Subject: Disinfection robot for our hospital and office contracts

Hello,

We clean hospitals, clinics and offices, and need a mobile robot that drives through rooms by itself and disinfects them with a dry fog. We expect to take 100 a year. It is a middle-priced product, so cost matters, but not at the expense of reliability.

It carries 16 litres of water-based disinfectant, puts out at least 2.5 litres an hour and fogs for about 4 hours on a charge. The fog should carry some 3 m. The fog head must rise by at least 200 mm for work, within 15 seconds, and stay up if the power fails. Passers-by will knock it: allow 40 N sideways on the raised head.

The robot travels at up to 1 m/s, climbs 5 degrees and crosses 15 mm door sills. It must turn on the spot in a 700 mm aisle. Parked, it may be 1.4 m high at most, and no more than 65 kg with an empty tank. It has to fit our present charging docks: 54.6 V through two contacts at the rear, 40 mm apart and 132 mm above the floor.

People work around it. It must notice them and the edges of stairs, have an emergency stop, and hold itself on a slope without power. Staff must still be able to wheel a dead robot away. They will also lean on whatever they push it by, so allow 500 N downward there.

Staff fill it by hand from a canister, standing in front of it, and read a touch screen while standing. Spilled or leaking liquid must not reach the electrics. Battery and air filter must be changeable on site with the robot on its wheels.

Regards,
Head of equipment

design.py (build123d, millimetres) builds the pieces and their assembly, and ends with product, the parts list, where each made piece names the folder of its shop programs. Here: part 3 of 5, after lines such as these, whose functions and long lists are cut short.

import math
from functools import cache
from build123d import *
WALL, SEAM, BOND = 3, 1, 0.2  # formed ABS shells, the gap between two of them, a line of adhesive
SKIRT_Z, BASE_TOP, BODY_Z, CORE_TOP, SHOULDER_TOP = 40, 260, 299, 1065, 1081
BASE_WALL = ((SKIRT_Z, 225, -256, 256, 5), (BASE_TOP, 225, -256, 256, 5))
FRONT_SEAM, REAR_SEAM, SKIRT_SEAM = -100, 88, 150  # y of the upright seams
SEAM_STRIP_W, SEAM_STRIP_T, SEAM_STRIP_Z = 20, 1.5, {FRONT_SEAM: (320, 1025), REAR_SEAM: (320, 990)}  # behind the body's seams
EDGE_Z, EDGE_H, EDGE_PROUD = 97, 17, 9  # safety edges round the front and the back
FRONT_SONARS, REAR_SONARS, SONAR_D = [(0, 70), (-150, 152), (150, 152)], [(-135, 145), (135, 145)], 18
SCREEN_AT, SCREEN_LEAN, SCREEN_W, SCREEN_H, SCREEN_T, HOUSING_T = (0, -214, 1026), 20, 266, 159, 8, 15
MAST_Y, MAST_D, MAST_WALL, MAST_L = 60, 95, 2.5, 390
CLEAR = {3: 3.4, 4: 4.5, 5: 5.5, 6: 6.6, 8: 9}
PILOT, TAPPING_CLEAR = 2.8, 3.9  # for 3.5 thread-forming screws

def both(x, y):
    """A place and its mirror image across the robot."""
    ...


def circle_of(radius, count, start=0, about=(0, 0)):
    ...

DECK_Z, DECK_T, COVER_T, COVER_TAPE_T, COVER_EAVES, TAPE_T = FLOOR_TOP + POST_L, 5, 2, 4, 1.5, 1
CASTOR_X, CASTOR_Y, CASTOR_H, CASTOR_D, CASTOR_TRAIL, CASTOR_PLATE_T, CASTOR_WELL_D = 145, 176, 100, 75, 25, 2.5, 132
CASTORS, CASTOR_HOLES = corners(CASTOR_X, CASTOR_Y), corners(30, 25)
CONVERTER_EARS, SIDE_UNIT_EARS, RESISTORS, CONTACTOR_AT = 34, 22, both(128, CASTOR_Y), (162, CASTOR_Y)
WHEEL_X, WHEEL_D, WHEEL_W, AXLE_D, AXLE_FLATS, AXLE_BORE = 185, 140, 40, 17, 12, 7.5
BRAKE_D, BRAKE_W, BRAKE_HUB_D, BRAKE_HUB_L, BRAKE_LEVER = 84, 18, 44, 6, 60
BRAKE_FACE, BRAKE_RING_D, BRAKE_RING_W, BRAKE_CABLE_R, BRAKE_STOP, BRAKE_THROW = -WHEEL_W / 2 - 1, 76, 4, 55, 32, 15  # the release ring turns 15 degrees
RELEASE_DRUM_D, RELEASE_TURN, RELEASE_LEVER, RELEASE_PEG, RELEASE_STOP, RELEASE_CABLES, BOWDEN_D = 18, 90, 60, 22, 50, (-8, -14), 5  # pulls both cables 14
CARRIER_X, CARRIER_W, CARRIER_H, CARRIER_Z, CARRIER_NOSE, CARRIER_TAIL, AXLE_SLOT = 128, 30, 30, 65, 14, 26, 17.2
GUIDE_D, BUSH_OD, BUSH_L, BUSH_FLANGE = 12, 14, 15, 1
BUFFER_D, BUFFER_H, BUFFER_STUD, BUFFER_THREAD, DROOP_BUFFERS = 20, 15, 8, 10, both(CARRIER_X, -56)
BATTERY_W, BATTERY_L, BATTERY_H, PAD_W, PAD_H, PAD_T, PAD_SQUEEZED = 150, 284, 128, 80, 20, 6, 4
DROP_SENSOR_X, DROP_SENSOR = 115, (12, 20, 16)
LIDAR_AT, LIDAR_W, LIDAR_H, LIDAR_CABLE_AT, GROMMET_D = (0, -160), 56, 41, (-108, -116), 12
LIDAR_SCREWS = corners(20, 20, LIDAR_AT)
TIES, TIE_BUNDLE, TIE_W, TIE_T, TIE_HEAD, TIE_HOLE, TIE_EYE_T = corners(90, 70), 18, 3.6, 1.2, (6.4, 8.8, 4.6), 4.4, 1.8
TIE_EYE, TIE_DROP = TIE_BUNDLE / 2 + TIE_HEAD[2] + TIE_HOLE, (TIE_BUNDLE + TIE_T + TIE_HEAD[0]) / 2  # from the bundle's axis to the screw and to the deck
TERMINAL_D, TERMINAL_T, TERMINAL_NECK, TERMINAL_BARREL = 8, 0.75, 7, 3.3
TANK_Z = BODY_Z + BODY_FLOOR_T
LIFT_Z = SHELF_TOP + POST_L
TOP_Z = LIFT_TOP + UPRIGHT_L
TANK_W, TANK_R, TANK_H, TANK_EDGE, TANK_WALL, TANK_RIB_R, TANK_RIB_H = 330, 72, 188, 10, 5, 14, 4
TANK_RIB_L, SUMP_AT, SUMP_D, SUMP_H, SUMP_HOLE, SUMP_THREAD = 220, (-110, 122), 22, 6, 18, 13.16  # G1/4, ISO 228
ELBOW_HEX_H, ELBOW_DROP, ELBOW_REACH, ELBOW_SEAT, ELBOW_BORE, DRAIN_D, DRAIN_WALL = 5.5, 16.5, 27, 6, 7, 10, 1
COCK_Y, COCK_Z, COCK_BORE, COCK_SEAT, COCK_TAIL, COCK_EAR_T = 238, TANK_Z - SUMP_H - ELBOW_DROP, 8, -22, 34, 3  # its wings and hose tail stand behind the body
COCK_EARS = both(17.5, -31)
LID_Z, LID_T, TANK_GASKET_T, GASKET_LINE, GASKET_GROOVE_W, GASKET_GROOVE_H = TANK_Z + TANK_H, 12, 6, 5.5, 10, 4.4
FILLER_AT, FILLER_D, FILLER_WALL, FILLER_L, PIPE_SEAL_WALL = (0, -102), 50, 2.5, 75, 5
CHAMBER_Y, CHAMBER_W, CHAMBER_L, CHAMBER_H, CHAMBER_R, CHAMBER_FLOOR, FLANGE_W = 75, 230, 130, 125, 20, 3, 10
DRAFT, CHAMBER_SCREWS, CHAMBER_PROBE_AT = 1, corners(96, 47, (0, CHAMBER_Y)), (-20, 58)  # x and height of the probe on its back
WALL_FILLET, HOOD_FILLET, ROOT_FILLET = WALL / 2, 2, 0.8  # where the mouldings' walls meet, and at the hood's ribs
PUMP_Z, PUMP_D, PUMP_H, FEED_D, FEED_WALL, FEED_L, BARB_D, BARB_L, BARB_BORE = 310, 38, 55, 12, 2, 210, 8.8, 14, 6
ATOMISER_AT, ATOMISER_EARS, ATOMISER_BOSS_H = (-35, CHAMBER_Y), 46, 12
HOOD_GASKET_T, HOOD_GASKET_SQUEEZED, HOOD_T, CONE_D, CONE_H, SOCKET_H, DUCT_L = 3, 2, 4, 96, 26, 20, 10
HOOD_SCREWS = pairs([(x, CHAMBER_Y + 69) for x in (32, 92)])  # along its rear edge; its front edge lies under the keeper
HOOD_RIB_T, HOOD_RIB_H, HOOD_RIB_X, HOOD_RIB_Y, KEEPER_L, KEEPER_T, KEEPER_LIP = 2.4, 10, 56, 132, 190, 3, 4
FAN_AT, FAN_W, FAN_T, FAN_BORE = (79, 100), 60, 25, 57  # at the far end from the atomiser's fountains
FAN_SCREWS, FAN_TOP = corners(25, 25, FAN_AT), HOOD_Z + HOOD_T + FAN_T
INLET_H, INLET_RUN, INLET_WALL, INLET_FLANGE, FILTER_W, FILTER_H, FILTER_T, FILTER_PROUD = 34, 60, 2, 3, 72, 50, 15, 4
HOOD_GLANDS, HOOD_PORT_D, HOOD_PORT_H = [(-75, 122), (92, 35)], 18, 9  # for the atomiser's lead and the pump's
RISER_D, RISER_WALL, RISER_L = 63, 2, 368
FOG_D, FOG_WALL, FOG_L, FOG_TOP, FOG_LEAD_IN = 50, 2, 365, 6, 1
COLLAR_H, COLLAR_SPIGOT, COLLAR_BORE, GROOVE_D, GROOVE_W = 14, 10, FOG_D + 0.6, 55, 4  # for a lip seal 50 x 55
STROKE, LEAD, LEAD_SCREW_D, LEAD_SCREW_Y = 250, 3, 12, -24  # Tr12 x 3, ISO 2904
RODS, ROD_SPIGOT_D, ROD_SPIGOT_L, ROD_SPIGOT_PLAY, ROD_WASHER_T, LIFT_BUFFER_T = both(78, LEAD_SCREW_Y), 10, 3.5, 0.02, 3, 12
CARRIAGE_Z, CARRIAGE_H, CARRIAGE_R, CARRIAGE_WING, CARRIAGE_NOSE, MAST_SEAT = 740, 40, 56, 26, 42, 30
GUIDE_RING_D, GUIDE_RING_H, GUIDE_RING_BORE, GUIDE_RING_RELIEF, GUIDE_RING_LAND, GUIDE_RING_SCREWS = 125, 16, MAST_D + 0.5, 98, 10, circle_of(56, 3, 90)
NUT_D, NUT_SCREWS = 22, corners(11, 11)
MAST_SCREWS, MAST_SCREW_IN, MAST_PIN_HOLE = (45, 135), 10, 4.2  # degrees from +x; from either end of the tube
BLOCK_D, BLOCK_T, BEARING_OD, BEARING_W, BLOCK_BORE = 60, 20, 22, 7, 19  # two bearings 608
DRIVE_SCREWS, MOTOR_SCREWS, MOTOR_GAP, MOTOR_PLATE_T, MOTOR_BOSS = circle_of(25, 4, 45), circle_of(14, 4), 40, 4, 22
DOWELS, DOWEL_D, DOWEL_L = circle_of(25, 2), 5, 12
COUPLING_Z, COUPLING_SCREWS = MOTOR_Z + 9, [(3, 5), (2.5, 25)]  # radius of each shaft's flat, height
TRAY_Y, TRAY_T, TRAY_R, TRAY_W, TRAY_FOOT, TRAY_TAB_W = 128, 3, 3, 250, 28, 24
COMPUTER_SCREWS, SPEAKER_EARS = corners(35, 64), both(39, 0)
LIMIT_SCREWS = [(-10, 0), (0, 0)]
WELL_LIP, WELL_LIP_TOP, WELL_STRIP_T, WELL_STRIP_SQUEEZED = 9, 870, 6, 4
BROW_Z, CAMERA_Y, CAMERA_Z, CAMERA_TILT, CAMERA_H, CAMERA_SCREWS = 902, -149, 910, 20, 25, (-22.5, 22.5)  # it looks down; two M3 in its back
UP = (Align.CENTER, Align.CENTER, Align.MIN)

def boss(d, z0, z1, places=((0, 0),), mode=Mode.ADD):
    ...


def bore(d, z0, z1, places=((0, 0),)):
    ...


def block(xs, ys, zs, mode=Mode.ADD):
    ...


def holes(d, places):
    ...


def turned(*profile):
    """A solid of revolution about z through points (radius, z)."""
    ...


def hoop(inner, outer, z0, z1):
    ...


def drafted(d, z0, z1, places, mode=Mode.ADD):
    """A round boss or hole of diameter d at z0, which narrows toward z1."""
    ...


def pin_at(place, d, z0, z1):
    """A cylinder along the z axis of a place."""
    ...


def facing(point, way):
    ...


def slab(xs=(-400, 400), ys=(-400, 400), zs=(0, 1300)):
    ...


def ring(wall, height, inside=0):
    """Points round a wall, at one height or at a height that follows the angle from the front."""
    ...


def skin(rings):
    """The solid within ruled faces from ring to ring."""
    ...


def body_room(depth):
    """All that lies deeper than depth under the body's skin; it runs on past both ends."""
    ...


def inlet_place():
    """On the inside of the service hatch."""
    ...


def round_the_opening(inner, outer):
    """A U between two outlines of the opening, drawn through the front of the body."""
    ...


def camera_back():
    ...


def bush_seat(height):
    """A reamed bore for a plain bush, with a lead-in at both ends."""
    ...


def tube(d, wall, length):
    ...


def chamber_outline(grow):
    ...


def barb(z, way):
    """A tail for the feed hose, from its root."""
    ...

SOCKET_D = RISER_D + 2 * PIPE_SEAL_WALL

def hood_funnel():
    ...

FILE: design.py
def hood_ribs():
    """Over the chamber's wall at each end, from the keeper to the screws; with their root fillets."""
    deck, half, lean = Plane.XY.offset(HOOD_T), HOOD_RIB_T / 2, HOOD_RIB_H * math.tan(math.radians(DRAFT))
    foot, sunk = half + 2 * ROOT_FILLET, -HOOD_T / 2
    with BuildPart() as ribs:
        with BuildSketch(Plane.XZ.offset(-CHAMBER_Y).shift_origin((CHAMBER_W / 2 - half, CHAMBER_Y, HOOD_T))) as section:
            Polygon((0, sunk), (foot, sunk), (foot, 0), (half, 0), (half - lean, HOOD_RIB_H), (0, HOOD_RIB_H), align=None)
            fillet(section.vertices().sort_by_distance((half, 0))[0], ROOT_FILLET)
            mirror(about=Plane.YZ)
        sweep(path=(deck * chamber_outline(-half)).face().outer_wire())
        for half_width, taper, mode in ((CHAMBER_W, DRAFT, Mode.INTERSECT), (HOOD_RIB_X, -DRAFT, Mode.SUBTRACT)):
            with BuildSketch():
                Rectangle(2 * half_width, 2 * HOOD_RIB_Y)
            extrude(amount=HOOD_T + 2 * HOOD_RIB_H, taper=taper, mode=mode)
    return ribs.part


def make_hood():
    """Narrows to the riser's socket. With its thumb screws out and the riser pushed up out of its seal, it is drawn back through the service hatch."""
    neck, r, mast = HOOD_T + CONE_H, SOCKET_D / 2, [(0, MAST_Y)]
    with BuildPart() as hood:
        extrude(chamber_outline(FLANGE_W), amount=HOOD_T, taper=DRAFT)
        add(hood_ribs())
        with Locations(*mast):
            add(turned((0, HOOD_T), (CONE_D / 2, HOOD_T), (r + 3.4, neck - 1), (r + 3, neck + SOCKET_H), (0, neck + SOCKET_H)))
        fillet(hood.edges(Select.LAST).filter_by(GeomType.CIRCLE).group_by(Axis.Z)[0], HOOD_FILLET)
        add(hood_funnel(), mode=Mode.SUBTRACT)
        drafted(SOCKET_D, neck + SOCKET_H, neck, mast, Mode.SUBTRACT)
        fillet(hood.edges(Select.LAST).filter_by(GeomType.CIRCLE).group_by(Axis.Z)[0].sort_by(SortBy.RADIUS)[-1], WALL_FILLET)
        drafted(FAN_BORE + 4, 0, -DUCT_L, [FAN_AT])
        fillet(hood.edges(Select.LAST).filter_by(GeomType.CIRCLE).group_by(Axis.Z)[-1], WALL_FILLET)
        drafted(8, 0, -9, FAN_SCREWS)
        drafted(HOOD_PORT_D, HOOD_T, HOOD_PORT_H, HOOD_GLANDS)
        drafted(FAN_BORE - 1, HOOD_T, -DUCT_L, [FAN_AT], Mode.SUBTRACT)
        bore(12, 0, HOOD_PORT_H, HOOD_GLANDS)  # tapped M12 x 1.5
        drafted(PILOT, HOOD_T, -7, FAN_SCREWS, Mode.SUBTRACT)
        bore(CLEAR[4], 0, HOOD_T, HOOD_SCREWS)
    return hood.part


def make_hood_keeper():
    """A channel bonded over the front of the chamber's flange, from that flange's top edge; the hood slides in under its lip."""
    t, under, over, reach = KEEPER_T, -WALL - BOND / 2, HOOD_GASKET_SQUEEZED + HOOD_T, FLANGE_W - WALL_FILLET
    with BuildPart() as keeper:
        with BuildSketch(Plane.YZ):
            Polygon((-t, under - t), (reach, under - t), (reach, under), (-BOND / 2, under), (-BOND / 2, over), (KEEPER_LIP - 1.5, over), (KEEPER_LIP, over + 1),
                (KEEPER_LIP, over + t), (-t, over + t), align=None)
        extrude(amount=KEEPER_L / 2, both=True)
    return keeper.part


def inlet_body(inside):
    """From over the fan to the back of the filter."""
    x, y = FAN_AT
    width, height, ledge = FAN_W - 2 * inside, INLET_H - 2 * inside, 2.5 * inside
    with BuildPart() as body:
        with BuildSketch(Plane.XY.offset(FAN_TOP + inside)):
            with Locations(FAN_AT):
                Circle(width / 2)
                Rectangle(width, INLET_RUN, align=(Align.CENTER, Align.MIN))
        extrude(amount=height)
        with BuildSketch(Plane((x, y + INLET_RUN, FAN_TOP + INLET_H / 2), x_dir=(-1, 0, 0), z_dir=(0, 1, 0))):
            Rectangle(width, height)
        with BuildSketch(Plane(inlet_place()).offset(1 - FILTER_T - INLET_WALL)):
            Rectangle(FILTER_W + 2 * (INLET_WALL - ledge), FILTER_H + 2 * (INLET_WALL - ledge))
        loft()
    return body.part


def make_inlet_duct():
    """Brings the fan its air from outside, through a filter that presses on the service hatch."""
    seat = Plane(inlet_place()).offset(1 - FILTER_T)
    with BuildPart() as duct:
        add(inlet_body(0))
        with BuildSketch(seat.offset(-INLET_WALL)):
            Rectangle(FILTER_W + 2 * INLET_WALL, FILTER_H + 2 * INLET_WALL)
        extrude(amount=FILTER_T + INLET_WALL - FILTER_PROUD)
        with BuildSketch(Plane.XY.offset(FAN_TOP)):
            with Locations(FAN_AT):
                RectangleRounded(FAN_W + 3, FAN_W + 3, 4)
        extrude(amount=INLET_FLANGE)
        add(inlet_body(INLET_WALL), mode=Mode.SUBTRACT)
        for size, start in (((FILTER_W, FILTER_H), 0), ((FILTER_W - 3 * INLET_WALL, FILTER_H - 3 * INLET_WALL), -INLET_WALL)):
            with BuildSketch(seat.offset(start)):
                Rectangle(*size)
            extrude(amount=FILTER_T + INLET_WALL, mode=Mode.SUBTRACT)
        bore(FAN_BORE - 2, FAN_TOP, FAN_TOP + INLET_FLANGE, [FAN_AT])
        boss(11.5, FAN_TOP + 1, FAN_TOP + INLET_H, FAN_SCREWS[2:])  # wells for the rear screws
        bore(8, FAN_TOP + INLET_FLANGE, FAN_TOP + INLET_H, FAN_SCREWS)
        bore(TAPPING_CLEAR, FAN_TOP, FAN_TOP + INLET_FLANGE, FAN_SCREWS)
    return duct.part


def make_filler_pipe():
    return tube(FILLER_D, FILLER_WALL, FILLER_L)


def make_riser():
    return tube(RISER_D, RISER_WALL, RISER_L)


COLLAR_SPIGOT_D = RISER_D - 2 * RISER_WALL - 0.2


def make_riser_collar():
    """Cemented into the riser's mouth; its lip seal runs on the fog tube."""
    r, spigot, outer = COLLAR_BORE / 2, COLLAR_SPIGOT_D / 2, RISER_D / 2
    with BuildPart() as collar:
        add(turned((r, -COLLAR_SPIGOT), (spigot - 1, -COLLAR_SPIGOT), (spigot, 1 - COLLAR_SPIGOT), (spigot, 0), (outer, 0), (outer, COLLAR_H),
                   (r + FOG_LEAD_IN, COLLAR_H), (r, COLLAR_H - FOG_LEAD_IN)))
        bore(GROOVE_D, (COLLAR_H - GROOVE_W) / 2, (COLLAR_H + GROOVE_W) / 2)
    return collar.part


def make_fog_tube():
    with BuildPart() as pipe:
        boss(FOG_D, 0, FOG_L)
        chamfer(pipe.edges().group_by(Axis.Z)[0], FOG_LEAD_IN)
        bore(FOG_D - 2 * FOG_WALL, 0, FOG_L)
    return pipe.part


# ================================================================ lift


def make_bearing_block():
    """Holds the lead screw's two bearings up against the lift plate."""
    seat, r = BLOCK_T - 2 * BEARING_W, BEARING_OD / 2
    with BuildPart() as part:
        boss(BLOCK_D, 0, BLOCK_T)
        chamfer(part.edges().filter_by(GeomType.CIRCLE), 0.5)
        add(turned((0, 0), (BLOCK_BORE / 2, 0), (BLOCK_BORE / 2, seat), (r, seat), (r, BLOCK_T - 0.5), (r + 0.5, BLOCK_T), (0, BLOCK_T)), mode=Mode.SUBTRACT)
        bore(4, 0, BLOCK_T, DRIVE_SCREWS)  # tapped
        bore(DOWEL_D, 0, BLOCK_T, DOWELS)  # reamed
    return part.part


def make_motor_plate():
    with BuildPart() as plate:
        with BuildSketch():
            Circle(BLOCK_D / 2 + 3)
            holes(MOTOR_BOSS + 0.2, [(0, 0)])
            holes(CLEAR[3], MOTOR_SCREWS)
            holes(CLEAR[4], DRIVE_SCREWS)
        extrude(amount=MOTOR_PLATE_T)
    return plate.part


def mast_screws(z, radius):
    """Radial screws at the back of the mast; their z axes point out."""
    return [Rot(0, 0, a) * facing((radius, 0, z), (1, 0, 0)) for a in MAST_SCREWS]


NOSE_Y = LEAD_SCREW_Y - MAST_Y
CARRIAGE_RODS, CARRIAGE_SCREWS = [(x, y - MAST_Y) for x, y in RODS], [(x, NOSE_Y + y) for x, y in NUT_SCREWS]
CARRIAGE_BORES = [(MAST_D + 0.3, MAST_SEAT), (RISER_D + 1.5, CARRIAGE_H)]  # diameter, depth from the top


def carriage_outline():
    with BuildSketch() as outline:
        Circle(CARRIAGE_R)
        SlotCenterPoint((0, NOSE_Y / 2), (0, NOSE_Y), CARRIAGE_NOSE)
        with Locations((0, NOSE_Y)):
            SlotCenterToCenter(2 * RODS[1][0], CARRIAGE_WING)
        fillet([v for v in outline.vertices() if 1 < abs(v.X) < CARRIAGE_NOSE / 2 + 1], 9)
    return outline.sketch


def make_carriage():
    with BuildPart() as carriage:
        extrude(carriage_outline(), amount=CARRIAGE_H)
        for d, depth in CARRIAGE_BORES:
            bore(d, CARRIAGE_H - depth, CARRIAGE_H)
        with Locations(*CARRIAGE_RODS):
            add(bush_seat(CARRIAGE_H), mode=Mode.SUBTRACT)
        bore(NUT_D + 0.5, 0, CARRIAGE_H, [(0, NOSE_Y)])
        bore(CLEAR[4], 0, CARRIAGE_H, CARRIAGE_SCREWS)
        add([pin_at(place, 4, -12, 1) for place in mast_screws(CARRIAGE_H - MAST_SEAT + MAST_SCREW_IN, CARRIAGE_R)], mode=Mode.SUBTRACT)  # tapped
    return carriage.part

def make_guide_ring():
    """The mast's upper bearing; the carriage's two bushes are the lower one. It is centred on the raised mast, then screwed down."""
    r, relief, land = GUIDE_RING_BORE / 2, GUIDE_RING_RELIEF / 2, GUIDE_RING_H - GUIDE_RING_LAND
    with BuildPart() as guide:
        boss(GUIDE_RING_D, 0, GUIDE_RING_H)
        chamfer(guide.edges().filter_by(GeomType.CIRCLE), 0.5)
        add(turned((0, 0), (relief, 0), (relief, land - 2), (r, land), (r, GUIDE_RING_H), (0, GUIDE_RING_H)), mode=Mode.SUBTRACT)
        bore(CLEAR[5], 0, GUIDE_RING_H, GUIDE_RING_SCREWS)
    return guide.part


def make_mast():
    with BuildPart() as mast:
        add(tube(MAST_D, MAST_WALL, MAST_L))
        for z, d in ((MAST_SCREW_IN, MAST_PIN_HOLE), (MAST_L - MAST_SCREW_IN, TAPPING_CLEAR)):
            add([pin_at(place, d, -5, 1) for place in mast_screws(z, MAST_D / 2)], mode=Mode.SUBTRACT)
    return mast.part


# ================================================================ standard parts


def hexagon(flats, z0, z1, mode=Mode.ADD):
    points = circle_of(flats / math.sqrt(3), 6)
    add(Solid.extrude(Face(Wire.make_polygon([(x, y, z0) for x, y in points])), (0, 0, z1 - z0)), mode=mode)


def shank(m, length):
    return turned((0, 0), (m / 2, 0), (m / 2, 0.4 - length), (m / 2 - 0.4, -length), (0, -length))


@cache
def make_button_screw(m, length):
    """ISO 7380"""
    head, high, key = {3: (5.7, 1.65, 2), 4: (7.6, 2.2, 2.5), 6: (10.5, 3.3, 4), 8: (14, 4.4, 5)}[m]
    with BuildPart() as screw:
        add([shank(m, length), turned((0, 0), (head / 2, 0), (head / 2, 0.15 * high), (0.42 * head, 0.55 * high), (0.25 * head, high), (0, high))])
        hexagon(key, 0.35 * high, high, Mode.SUBTRACT)
    return screw.part


@cache
def make_cap_screw(m, length):
    """ISO 4762"""
    head, key = {4: (7, 3), 6: (10, 5), 8: (13, 6)}[m]
    with BuildPart() as screw:
        add([shank(m, length), turned((0, 0), (head / 2, 0), (head / 2, 0.9 * m), (head / 2 - 0.1 * m, m), (0, m))])
        hexagon(key, 0.45 * m, m, Mode.SUBTRACT)
    return screw.part


@cache
def make_tapping_screw(length):
    with BuildPart() as screw:
        add(turned((0, 2.9), (2.25, 2.9), (3.3, 1.7), (3.3, 0), (1.75, 0), (1.75, 2.8 - length), (0.35, -length), (0, -length)))
        for x, y in ((1.7, 0.4), (0.4, 1.7)):
            block((-x, x), (-y, y), (1.3, 2.9), Mode.SUBTRACT)
    return screw.part


def make_set_screw(m, length):
    """ISO 4026"""
    with BuildPart() as screw:
        add(shank(m, length))
        hexagon(m / 2, -0.75 * m, 0, Mode.SUBTRACT)
    return screw.part


def make_thumb_screw(length):
    """DIN 464, M4; without its knurl"""
    with BuildPart() as screw:
        boss(16, 6, 9.5)
        chamfer(screw.edges().filter_by(GeomType.CIRCLE), 0.4)
        boss(8, 0, 6)
        add(shank(4, length))
    return screw.part


def make_nut(m, flats, height):
    with BuildPart() as nut:
        hexagon(flats, 0, height)
        bore(m, 0, height)
    return nut.part


def make_lock_nut(m, flats, steel, height):
    """ISO 10511"""
    with BuildPart() as nut:
        hexagon(flats, 0, steel)
        boss(0.94 * flats, steel, height)
        bore(m, 0, height)
    return nut.part


def make_ring(inner, outer, height):
    """Washers, sleeves, buffers and bearing rings."""
    return tube(outer, (outer - inner) / 2, height)


def make_insert(m, length):
    with BuildPart() as insert:
        boss(m + 1, -length, 0)
        bore(m, -length, 0)
    return insert.part


def make_o_ring(inner, cord):
    with BuildPart() as seal:
        Torus((inner + cord) / 2, cord / 2)
    return seal.part


def make_dowel(d, length):
    with BuildPart() as dowel:
        boss(d, 0, length)
        chamfer(dowel.edges().filter_by(GeomType.CIRCLE), d / 12)
    return dowel.part


def make_lip_seal(shaft, heel, outer, height):
    """A thin lip on a ring; the lip lies 0.2 tight on the shaft."""
    lip = shaft / 2 - 0.2
    with BuildPart() as seal:
        add(turned((heel / 2, 0), (outer / 2, 0), (outer / 2, height), (heel / 2, height), (heel / 2, 1.6), (lip + 0.5, height), (lip, height - 0.3), (heel / 2, 0.4)))
    return seal.part


def make_pipe_seal(pipe):
    """A rubber sleeve for a plain hole, from its flange down; a bead grips the pipe."""
    r, hole = pipe / 2, pipe / 2 + PIPE_SEAL_WALL + 0.2
    with BuildPart() as seal:
        add(turned((r + 1.5, 2), (hole + 3, 2), (hole + 3, 0), (hole, 0), (hole, -LID_T), (r + 0.6, -LID_T), (r - 0.8, -7), (r - 0.8, -4)))
    return seal.part


def make_flanged_bush(shaft, outer, length, flange):
    with BuildPart() as bush:
        boss(flange, 0, BUSH_FLANGE)
        boss(outer, BUSH_FLANGE - length, 0)
        bore(shaft + 0.08, -length, BUSH_FLANGE)
    return bush.part


def make_standoff(m, flats, height, stud):
    with BuildPart() as standoff:
        hexagon(flats, 0, height)
        boss(m, -stud, 0)
        bore(m, height - stud - 1, height)
    return standoff.part


def make_gland():
    with BuildPart() as gland:
        add(turned((3, -8), (6, -8), (6, 5.5), (8.3, 5.5), (8.3, 17), (6, 22), (3, 22)))
        hexagon(15, 0, 3.5)
        bore(6, -8, 22)
    return gland.part



HUB_BEARINGS = (-WHEEL_W / 2, WHEEL_W / 2 - 13)  # 6003, each drawn as one ring


def make_hub_stator():
    """Axle, 27-slot stator and the driver's disc; z points out of the robot."""
    inner = CARRIER_X - CARRIER_W / 2 - 4 - WHEEL_X
    with BuildPart() as stator:
        with BuildSketch(Plane.XY.offset(-13)):
            Circle(50.3)
            with PolarLocations(43, 27):
                Rectangle(16, 3, mode=Mode.SUBTRACT)
            Circle(28, mode=Mode.SUBTRACT)
        extrude(amount=26)
        boss(58, -7, 4)
        boss(AXLE_D, inner, WHEEL_W / 2 - 4)
        for side in (-1, 1):
            block((-AXLE_D, AXLE_D), (side * AXLE_FLATS / 2, side * AXLE_D), (inner, -WHEEL_W / 2 - 4.5), Mode.SUBTRACT)
        bore(AXLE_BORE, inner, -2)
    return stator.part


def make_hub_rotor():
    half = WHEEL_W / 2
    with BuildPart() as rotor:
        add(turned((0, half), (58, half), (58, -half), (BRAKE_HUB_D / 2, -half), (BRAKE_HUB_D / 2, -half - BRAKE_HUB_L), (17.5, -half - BRAKE_HUB_L),
            (17.5, 10 - half), (22, 10 - half), (22, 4 - half), (51, 4 - half), (51, half - 4),
            (22, half - 4), (22, half - 13), (17.5, half - 13), (17.5, half - 3), (0, half - 3)))
    return rotor.part


BRAKE_RING_Z = BRAKE_FACE - BRAKE_W / 2
BRAKE_CABLE = facing((BRAKE_CABLE_R, 0, BRAKE_RING_Z), (0, 1, 0))


def make_hub_brake():
    """Sits on the axle's flats; its disc turns with the rotor's splined hub. An arm holds the release cable's sheath."""
    back, stop, groove = BRAKE_FACE - BRAKE_W, (BRAKE_STOP - 6, BRAKE_STOP), BRAKE_RING_W / 2 + 0.05
    with BuildPart() as brake:
        boss(BRAKE_D, back, BRAKE_FACE)
        chamfer(brake.edges().filter_by(GeomType.CIRCLE), 1)
        block((0, BRAKE_LEVER), stop, (back + 2, BRAKE_RING_Z - groove))
        block((BRAKE_CABLE_R - 5, BRAKE_LEVER), stop, (back + 2, BRAKE_RING_Z + 5))
        add([hoop(BRAKE_RING_D / 2, BRAKE_D / 2, BRAKE_RING_Z - groove, BRAKE_RING_Z + groove), pin_at(BRAKE_CABLE, BOWDEN_D + 0.2, 0, BRAKE_STOP)], mode=Mode.SUBTRACT)
        bore(BRAKE_HUB_D + 0.4, BRAKE_FACE - BRAKE_HUB_L, BRAKE_FACE)
        with BuildSketch(Plane.XY.offset(BRAKE_FACE)):
            Circle(AXLE_D / 2 + 0.02)
            Rectangle(2 * AXLE_D, AXLE_FLATS + 0.04, mode=Mode.INTERSECT)
        extrude(amount=-BRAKE_W, mode=Mode.SUBTRACT)
    return brake.part


def make_hub_brake_lever():
    """Its ring lifts the brake's armature on ball ramps, and the brake's springs turn it back."""
    faces = BRAKE_RING_Z - BRAKE_RING_W / 2, BRAKE_RING_Z + BRAKE_RING_W / 2
    with BuildPart() as lever:
        boss(BRAKE_D, *faces)
        block((0, BRAKE_LEVER), (-4, 4), faces)
        bore(BRAKE_RING_D + 0.1, *faces)
    return lever.part


def make_release_body():
    """From the inside of the wall: bush M22, a peg against turning, the stop for both sheaths and the switch."""
    r = RELEASE_DRUM_D / 2
    with BuildPart() as body:
        block((-20, 20), (-RELEASE_STOP, 20), (-3, 0))
        boss(22, 0, 10)
        boss(4, 0, WALL, [(0, -RELEASE_PEG)])
        block((r - 5, r + 5), (-RELEASE_STOP, 12 - RELEASE_STOP), (-19, 0))
        block((-20, -r - 0.2), (-14, 14), (-13, 0))
        bore(10.06, -3, 10)
        add([pin_at(facing((r, -RELEASE_STOP, z), (0, 1, 0)), BOWDEN_D + 0.2, 0, 12) for z in RELEASE_CABLES], mode=Mode.SUBTRACT)
    return body.part


def make_release_drum():
    with BuildPart() as drum:
        boss(RELEASE_DRUM_D, -18, -3.05)
        boss(10, -4, 10.05)
        block((-3.5, 3.5), (-3.5, 3.5), (10, 20))
    return drum.part


def make_release_lever():
    """Hangs down while the brakes are on."""
    with BuildPart() as lever:
        boss(24, 10.05, 24)
        with BuildSketch(Plane.XY.offset(16)):
            SlotCenterPoint((0, -RELEASE_LEVER / 2), (0, 0), 14)
        extrude(amount=8)
        block((-3.5, 3.5), (-3.5, 3.5), (10, 20), Mode.SUBTRACT)
    return lever.part


def make_rubber_buffer():
    with BuildPart() as buffer:
        boss(BUFFER_D, 0, BUFFER_H)
        add(shank(6, BUFFER_STUD))
    return buffer.part


def make_hub_tyre():
    with BuildPart() as tyre:
        boss(WHEEL_D, -WHEEL_W / 2, WHEEL_W / 2)
        fillet(tyre.edges().filter_by(GeomType.CIRCLE), 7)
        bore(116, -WHEEL_W / 2, WHEEL_W / 2)
    return tyre.part


def make_castor_plate():
    with BuildPart() as plate:
        with BuildSketch():
            RectangleRounded(77, 67, 6)
            holes(CLEAR[6], CASTOR_HOLES)
        extrude(amount=-CASTOR_PLATE_T)
        add(turned((0, -2.5), (18, -2.5), (23, -6.9), (5, -6.9), (5, -14.1), (7.5, -14.1), (6, -16.5), (0, -16.5)))  # upper race and king pin
    return plate.part


CASTOR_AXLE = Plane((0, CASTOR_TRAIL, CASTOR_D / 2 - CASTOR_H), z_dir=(1, 0, 0)).location


def make_castor_fork():
    axle_z = CASTOR_D / 2 - CASTOR_H
    with BuildPart() as fork:
        with BuildSketch(Plane.YZ):
            Polygon((-24, -11.5), (-24, -20), (CASTOR_TRAIL - 9, axle_z - 5), (CASTOR_TRAIL + 10, axle_z), (26, -11.5), align=None)
            with Locations((CASTOR_TRAIL, axle_z)):
                Circle(11)
        extrude(amount=18.5, both=True)
        block((-16, 16), (-50, 50), (-CASTOR_H, -14), Mode.SUBTRACT)
        add(turned((0, -11.5), (25, -11.5), (23, -7), (0, -7)))  # lower race
        bore(10.1, -14, -7)
        add([pin_at(CASTOR_AXLE, 8, -18, 18), pin_at(CASTOR_AXLE, 13, 18.5, 23), pin_at(CASTOR_AXLE, 13, -23, -18.5)])
    return fork.part


def make_castor_wheel():
    with BuildPart() as wheel:
        boss(CASTOR_D, -12.5, 12.5)
        fillet(wheel.edges().filter_by(GeomType.CIRCLE), 4)
        bore(52, 6, 13)
        bore(52, -13, -6)
        boss(18, -15.8, 15.8)
        bore(8.1, -16, 16)
    return wheel.part


def make_battery():
    with BuildPart() as pack:
        Box(BATTERY_W, BATTERY_L, BATTERY_H, align=UP)
        fillet(pack.edges(), 4)
        with BuildSketch(Plane.XY.offset(BATTERY_H / 2)):  # its carrying handle
            with Locations((0, -BATTERY_L / 2)):
                RectangleRounded(110, 70, 14)
                RectangleRounded(98, 58, 8, mode=Mode.SUBTRACT)
        extrude(amount=18)
    return pack.part


def make_plug_housing(size):
    with BuildPart() as housing:
        Box(*size, align=UP)
        fillet(housing.edges().filter_by(Axis.Z), 3)
    return housing.part


def make_eared_box(size, ears, m):
    """A closed unit on a 3 mm flange with screw holes."""
    with BuildPart() as unit:
        Box(*size, align=UP)
        fillet(unit.edges().filter_by(Axis.Z), 3)
        with BuildSketch():
            RectangleRounded(max(2 * max(x for x, _ in ears) + 2.6 * m, size[0] - 8), max(2 * max(y for _, y in ears) + 2.6 * m, size[1] - 8), 2)
            holes(CLEAR[m], ears)
        extrude(amount=3)
    return unit.part


def make_converter():
    with BuildPart() as converter:
        add(make_eared_box((74, 56, 32), [(0, -CONVERTER_EARS), (0, CONVERTER_EARS)], 4))
        for k in range(-4, 5):  # fins
            block((7.5 * k - 2, 7.5 * k + 2), (-30, 30), (24, 32), Mode.SUBTRACT)
    return converter.part


def make_contactor():
    with BuildPart() as contactor:
        add(make_eared_box((40, 32, 46), [(0, -SIDE_UNIT_EARS), (0, SIDE_UNIT_EARS)], 4))
        boss(8, 46, 52, both(11, 0))
    return contactor.part


def make_braking_resistor():
    return make_eared_box((24, 33, 18), [(0, -SIDE_UNIT_EARS), (0, SIDE_UNIT_EARS)], 4)


def make_computer():
    with BuildPart() as computer:
        add(make_eared_box((100, 116, 40), COMPUTER_SCREWS, 3))
        for k in range(-5, 6):  # fins
            block((8 * k - 2.5, 8 * k + 2.5), (-60, 60), (30, 40), Mode.SUBTRACT)
    return computer.part


def make_speaker():
    with BuildPart() as speaker:
        add(make_eared_box((68, 30, 17), SPEAKER_EARS, 3))
        with BuildSketch(Plane.XY.offset(17)):
            SlotOverall(44, 22)
        extrude(amount=-2, taper=45, mode=Mode.SUBTRACT)
    return speaker.part


def make_lidar():
    with BuildPart() as lidar:
        with BuildSketch():
            RectangleRounded(LIDAR_W, LIDAR_W, 6)
        extrude(amount=16)
        add(turned((0, 16), (27, 16), (25, LIDAR_H - 2), (23, LIDAR_H), (0, LIDAR_H)))
        bore(3, 0, 7, [(x - LIDAR_AT[0], y - LIDAR_AT[1]) for x, y in LIDAR_SCREWS])
    return lidar.part


def make_grommet(panel, barb):
    neck, lip = GROMMET_D / 2, GROMMET_D / 2 + 2
    with BuildPart() as grommet:
        add(turned((4, -2), (neck + barb - 1, -2), (neck + barb, 0), (neck, 0), (neck, panel), (lip, panel), (lip - 1, panel + 2), (4, panel + 2)))
    return grommet.part


def make_cable_tie():
    """The bundle runs along y; the back of the screw eye faces -x."""
    r, (head_l, _, head_h) = TIE_BUNDLE / 2, TIE_HEAD
    with BuildPart() as tie:
        with Locations((-r - TIE_T / 2, 0, -r - head_h / 2)):
            Box(*TIE_HEAD)
            fillet(tie.edges().filter_by(Axis.Z), head_l / 5)
            fillet(tie.faces().sort_by(Axis.Z)[0].edges(), TIE_T / 3)
            Box(2 * TIE_T, TIE_W + 0.6, head_h, mode=Mode.SUBTRACT)
            Box(TIE_T, TIE_W, head_h)  # the tail, cut flush
        with BuildSketch(Plane.XZ):
            for radius, mode in ((r + TIE_T, Mode.ADD), (r, Mode.SUBTRACT)):
                Circle(radius, mode=mode)
                Rectangle(radius, radius, align=Align.MAX, mode=mode)
        extrude(amount=TIE_W / 2, both=True)
        with BuildSketch(Plane((-TIE_DROP, 0, -TIE_EYE), (0, 1, 0), (1, 0, 0))):
            Circle(TIE_HOLE)
            with Locations((0, TIE_HOLE / 2 + 0.5)):
                Rectangle(1.4 * TIE_HOLE, TIE_HOLE + 1)
            Circle(TIE_HOLE / 2, mode=Mode.SUBTRACT)
        extrude(amount=TIE_EYE_T)
    return tie.part


def terminal_barrel(start):
    return Plane((start, 0, TERMINAL_BARREL / 2), (0, 1, 0), (1, 0, 0))


def make_ring_terminal():
    with BuildPart() as terminal:
        with BuildSketch():
            Circle(TERMINAL_D / 2)
            Rectangle(TERMINAL_NECK - 0.2, 0.85 * TERMINAL_BARREL, align=(Align.MIN, Align.CENTER))
            holes(5.3, [(0, 0)])
        extrude(amount=TERMINAL_T)
        with BuildSketch(terminal_barrel(TERMINAL_NECK - 0.8)):
            Circle(TERMINAL_BARREL / 2)
            holes(TERMINAL_BARREL - 2 * TERMINAL_T, [(0, 0)])
        extrude(amount=4.8)
    return terminal.part


def make_terminal_sleeve():
    with BuildPart() as sleeve:
        with BuildSketch(terminal_barrel(TERMINAL_NECK)):
            Circle(4.3 / 2)
            holes(TERMINAL_BARREL + 0.06, [(0, 0)])
        extrude(amount=10)
        fillet(sleeve.edges().filter_by(GeomType.CIRCLE).group_by(Axis.X)[-1].sort_by(SortBy.RADIUS)[-1], 0.2)
    return sleeve.part


def make_tape(x, y):
    with BuildPart() as tape:
        Box(x, y, TAPE_T, align=UP)
    return tape.part


def make_sonar():
    """Bonded in from behind; its face is flush with the skirt."""
    with BuildPart() as sonar:
        add(turned((0, WALL), (SONAR_D / 2 - 2, WALL), (SONAR_D / 2 - 1.5, WALL - 0.6), (SONAR_D / 2, WALL - 0.3), (SONAR_D / 2, -0.6), (11.5, -0.6), (11.5, -2.5),
            (8, -2.5), (8, -14), (0, -14)))
    return sonar.part


def make_drop_sensor():
    """Bonded by its face at x = 0; it looks down past the floor plate."""
    deep, wide, high = DROP_SENSOR
    with BuildPart() as sensor:
        block((-deep, 0), (-wide / 2, wide / 2), (0, high))
        bore(5, 0, 0.5, [(-deep / 2, y) for y in (-4, 4)])
    return sensor.part


def make_seam_strip(side, y):
    """As it lies behind a seam; it is stuck to the side panel."""
    reach = slab(sorted((0, side * 400)), (y - SEAM_STRIP_W / 2, y + SEAM_STRIP_W / 2), SEAM_STRIP_Z[y])
    with BuildPart() as strip:
        add(reach & body_room(WALL + BOND / 2))
        add(body_room(WALL + BOND / 2 + SEAM_STRIP_T), mode=Mode.SUBTRACT)
    return strip.part


def make_well_strip():
    """Foam, as it lies between the filler well's lip and the front shell."""
    with BuildPart() as strip:
        add(round_the_opening(1.5, WELL_LIP - 0.5) & body_room(WALL + WELL_STRIP_SQUEEZED - WELL_STRIP_T))
        add(body_room(WALL + WELL_STRIP_SQUEEZED), mode=Mode.SUBTRACT)
    return strip.part


def make_inlet_filter():
    with BuildPart() as mat:
        Box(FILTER_W + 1, FILTER_H + 1, FILTER_T, align=UP)
    return mat.part


def make_led_module():
    with BuildPart() as module:
        Box(36, 11, 4, align=UP)
    return module.part


def make_safety_edge():
    """A rubber contact strip, as it lies round the front skirt; the rear skirt's is turned half round."""
    rows = [(0, 2), (3, EDGE_PROUD), (EDGE_H - 8, EDGE_PROUD), (EDGE_H, 2)]
    with BuildPart() as edge:
        add(skin([ring(BASE_WALL, EDGE_Z + z, -proud) for z, proud in rows]) & slab(ys=(-400, -SKIRT_SEAM - 2)))
        add(skin([ring(BASE_WALL, EDGE_Z + z, -0.05) for z in (-5, EDGE_H + 5)]), mode=Mode.SUBTRACT)
    return edge.part


def make_screen():
    with BuildPart() as screen:
        with BuildSketch():
            RectangleRounded(SCREEN_W, SCREEN_H, 4)
        extrude(amount=-SCREEN_T)
    return screen.part


def make_depth_camera():
    with BuildPart() as camera:
        Box(90, CAMERA_H, CAMERA_H, align=UP)
        fillet(camera.edges().filter_by(Axis.Y), 8)
        add([pin_at(place, 3, -4, 0) for place in camera_back()], mode=Mode.SUBTRACT)
        add([pin_at(facing((x, -CAMERA_H / 2, CAMERA_H / 2), (0, 1, 0)), 8, 0, 1) for x in (-25, 0, 25)], mode=Mode.SUBTRACT)
    return camera.part


def make_pump():
    """Draws in through the strainer at its foot."""
    with BuildPart() as pump:
        boss(PUMP_D, 0, PUMP_H)
        add(barb(PUMP_H, 1))
        bore(PUMP_D - 4, 1, 8)
        with BuildSketch(Plane.XY.offset(1)):
            with PolarLocations(PUMP_D / 2, 16):
                Rectangle(6, 1.5)
        extrude(amount=6, mode=Mode.SUBTRACT)
        bore(BARB_BORE, 8, PUMP_H + BARB_L)
    return pump.part


def make_level_probe(length):
    with BuildPart() as probe:
        hexagon(17, 0, 8)
        boss(12, -9, 16)
        boss(8, -length, 0)
    return probe.part


def make_level_pad():
    """Senses the liquid through the chamber's wall."""
    with BuildPart() as pad:
        Box(30, 20, 7, align=UP)
        fillet(pad.edges().filter_by(Axis.Z), 3)
    return pad.part


ELBOW, ELBOW_RUN = Pos(*SUMP_AT, TANK_Z - SUMP_H), facing((0, 0, -ELBOW_DROP), (0, 1, 0))
COCK_PLACE, COCK_RUN, COCK_OUTLET = Pos(SUMP_AT[0], COCK_Y, COCK_Z), facing((0, 0, 0), (0, 1, 0)), facing((0, 0, 0), (-1, 0, 0))
DRAIN_L = COCK_Y + COCK_SEAT - SUMP_AT[1] - ELBOW_SEAT


def make_sump_fitting():
    """From the tank's underside, to which its flange is welded; it ends flush with the floor inside."""
    with BuildPart() as fitting:
        boss(SUMP_D, -SUMP_H, 0)
        boss(SUMP_D + 8, -3, 0)
        boss(SUMP_HOLE - 0.2, 0, TANK_WALL)
        bore(SUMP_THREAD, -SUMP_H, TANK_WALL)
    return fitting.part


def make_elbow_stud():
    """From the face that seals under the sump fitting."""
    with BuildPart() as stud:
        hexagon(16, -ELBOW_HEX_H, 0)
        boss(SUMP_THREAD, 0, 7)
        boss(9, -ELBOW_HEX_H - 4, 0)
        bore(ELBOW_BORE, -ELBOW_DROP, 7)
    return stud.part


def make_drain_elbow():
    """Swivels on its stud, and is turned to the back once that is tight."""
    with BuildPart() as elbow:
        boss(18, -ELBOW_DROP - 9, -ELBOW_HEX_H - 0.1)
        add([pin_at(ELBOW_RUN, 17, 0, ELBOW_REACH - 3), pin_at(ELBOW_RUN, 14, 0, ELBOW_REACH)])
        bore(9.04, -ELBOW_HEX_H - 4, 0)
        bore(ELBOW_BORE, -ELBOW_DROP - 4, 0)
        add([pin_at(ELBOW_RUN, COCK_BORE, 0, ELBOW_SEAT), pin_at(ELBOW_RUN, DRAIN_D, ELBOW_SEAT, ELBOW_REACH)], mode=Mode.SUBTRACT)
    return elbow.part


def make_drain_cock():
    """From the middle of its plug: the tube is pushed in from the front, the hose tail points to the left, the ears lie under the body floor."""
    top, (_, (ear_x, ear_y)) = BODY_Z - COCK_Z, COCK_EARS
    with BuildPart() as cock:
        add([pin_at(COCK_RUN, 18, COCK_SEAT - 20, 0), pin_at(COCK_RUN, 22, -12, 9), pin_at(COCK_OUTLET, 12, 0, COCK_TAIL)])
        block((-4, 4), (ear_y - 5, ear_y + 5), (0, top))
        with BuildSketch(Plane.XY.offset(top)):
            SlotCenterPoint((0, ear_y), (ear_x, ear_y), 12)
            holes(TAPPING_CLEAR, COCK_EARS)
        extrude(amount=-COCK_EAR_T)
        add([pin_at(COCK_RUN, DRAIN_D, COCK_SEAT - 20, COCK_SEAT), pin_at(COCK_RUN, COCK_BORE, COCK_SEAT, 0), pin_at(COCK_RUN, 16.06, -10, 9),
            pin_at(COCK_OUTLET, COCK_BORE, 0, COCK_TAIL)], mode=Mode.SUBTRACT)
    return cock.part


def make_drain_cock_plug():
    """Shut, with its wings level."""
    with BuildPart() as plug:
        add(pin_at(COCK_RUN, 16, -10, 14))
        block((-19, 19), (9.5, 21), (-3, 3))
        add([pin_at(COCK_RUN, COCK_BORE + 1, -10, 5), pin_at(Location(), COCK_BORE, -9, 0)], mode=Mode.SUBTRACT)
    return plug.part


def make_atomiser():
    with BuildPart() as atomiser:
        Box(120, 76, 42, align=UP)
        fillet(atomiser.edges().filter_by(Axis.Z), 8)
        block((-8, 8), (-ATOMISER_EARS - 6, ATOMISER_EARS + 6), (ATOMISER_BOSS_H, ATOMISER_BOSS_H + 3))
        bore(CLEAR[4], 0, 20, [(0, -ATOMISER_EARS), (0, ATOMISER_EARS)])
        bore(20, 37, 42, [(x, y) for x in (-36, 0, 36) for y in (-18, 18)])  # six ceramic discs
    return atomiser.part


def make_fan_frame():
    with BuildPart() as frame:
        with BuildSketch():
            RectangleRounded(FAN_W, FAN_W, 4)
            holes(FAN_BORE, [(0, 0)])
            holes(4.3, [(x - FAN_AT[0], y - FAN_AT[1]) for x, y in FAN_SCREWS])
        extrude(amount=FAN_T)
        with BuildSketch():
            Circle(15.5)
            with PolarLocations(21.5, 3, 90):
                Rectangle(15, 3)
        extrude(amount=3)
    return frame.part


def make_fan_rotor():
    with BuildPart() as rotor:
        boss(31, 4, FAN_T - 1)
        boss(6, 3, 4)
        with Locations(*[Rot(0, 0, 360 * k / 7) * Pos(19.5, 0, 14) * Rot(45, 0, 0) for k in range(7)]):
            Box(14, 20, 1)
    return rotor.part


def make_filler_cap():
    """A soft, vented plug, 0.6 tight in the pipe, with a knob that stands up in the well."""
    r = FILLER_D / 2 - FILLER_WALL + 0.3
    with BuildPart() as cap:
        add(turned((0.75, 66), (13, 66), (15, 63), (13, 58), (6, 55), (6, 5), (r + 1, 4), (r + 1, 0), (r, 0), (r, -12), (r - 1, -14), (r - 2.5, -14), (r - 2.5, 1), (0.75, 1)))
    return cap.part


def make_lead_screw():
    """From the shoulder on the bearings: journal, M8 for the lock nut and a drive end with a flat below; thread and top journal above."""
    top = TOP_Z - LIFT_Z - 6
    with BuildPart() as screw:
        boss(LEAD_SCREW_D, 0, top)
        boss(8, -24.5, top + 13)
        boss(6, -38, -24.5)
        block((2.5, 4), (-4, 4), (-38, -26), Mode.SUBTRACT)
    return screw.part


def make_lead_nut():
    with BuildPart() as nut:
        boss(40, -6, 0)
        boss(NUT_D, 0, 24)
        bore(LEAD_SCREW_D + 0.1, -6, 24)
        bore(4, -6, 0, NUT_SCREWS)
    return nut.part


def make_coupling():
    """A beam coupling with a set screw on the flat of each shaft."""
    with BuildPart() as coupling:
        boss(25, 0, 30)
        bore(8, 0, 15)
        bore(6, 15, 30)
        add([pin_at(facing((0, 0, z), (1, 0, 0)), 4, 0, 13) for _, z in COUPLING_SCREWS], mode=Mode.SUBTRACT)
        for z in (11, 14.5, 18):
            add(turned((6, z), (13, z), (13, z + 1), (6, z + 1)), mode=Mode.SUBTRACT)
    return coupling.part


def make_lift_motor():
    """Gearbox, motor and encoder, from the front face down."""
    with BuildPart() as motor:
        add(turned((0, -104), (15, -104), (15, -90), (17.9, -90), (17.9, -33), (18, -33), (18, 0), (MOTOR_BOSS / 2, 0), (MOTOR_BOSS / 2, 2.5), (4.03, 2.5),
            (4.03, -12), (0, -12)))
        bore(3, -7, 0, MOTOR_SCREWS)
    return motor.part


def make_lift_motor_shaft():
    with BuildPart() as shaft:
        boss(8, -12, 20)
        block((3, 5), (-4, 4), (5, 20), Mode.SUBTRACT)
    return shaft.part


def make_limit_switch():
    """A flat inductive switch: two screws in its tail, sensing face further along x."""
    with BuildPart() as switch:
        block((-15, 30), (-6, 6), (0, 4))
        block((6, 30), (-6, 6), (0, 9))
        bore(CLEAR[3], 0, 4, LIMIT_SCREWS)
    return switch.part


def make_stop_button_body():
    with BuildPart() as body:
        boss(29.5, 0, 11)
        boss(22, -15, 0)
    return body.part


def make_stop_button_head():
    # It moves inside the bought switch, and has no joint here
    with BuildPart() as head:
        boss(40, 20, 39)
        fillet(head.edges().group_by(Axis.Z)[-1], 7)
        boss(21, 11, 20)
    return head.part


def make_stop_button_contacts():
    with BuildPart() as contacts:
        block((-10, 10), (-19, 19), (-47, -20))
        block((-14, 14), (-19, 19), (-20, -11))
        bore(22, -15, -11)
    return contacts.part


def make_power_button():
    with BuildPart() as button:
        add(turned((0, 2.3), (7.25, 2.3), (7.25, 1.5), (8.5, 1.5), (8.5, 2), (10.5, 2), (11, 0), (9.5, 0), (9.5, -16), (8, -16), (8, -30), (0, -30)))
        for x in (-4.75, 4.75):
            block((x - 0.25, x + 0.25), (-1.4, 1.4), (-37, -30))
    return button.part


def make_charge_socket():
    """GX16: its flange lies behind the panel."""
    with BuildPart() as socket:
        add(turned((0, 3), (6.6, 3), (6.6, 11.5), (8, 11.5), (8, 0), (9.5, 0), (9.5, -2.5), (8, -2.5), (8, -7.5), (0, -7.5)))
        boss(2, -12, 10, both(3.8, 0))
    return socket.part


# ================================================================ where the copies go


def standing(places, z):
    return [Pos(x, y, z) for x, y in places]


def hanging(places, z):
    """Upside down: a screw that goes in from below."""
    return [Pos(x, y, z) * Rot(180, 0, 0) for x, y in places]


def shifted(places, z, turn=Rot(0, 0, 0)):
    return [place * Pos(0, 0, z) * turn for place in places]


def tray_back(places, out=0):
    """On the tray's rear face, seen from behind: x to the right, y up."""
    return [Location(Plane((x, TRAY_Y + TRAY_T + out, z), x_dir=(-1, 0, 0), z_dir=(0, 1, 0))) for x, z in places]
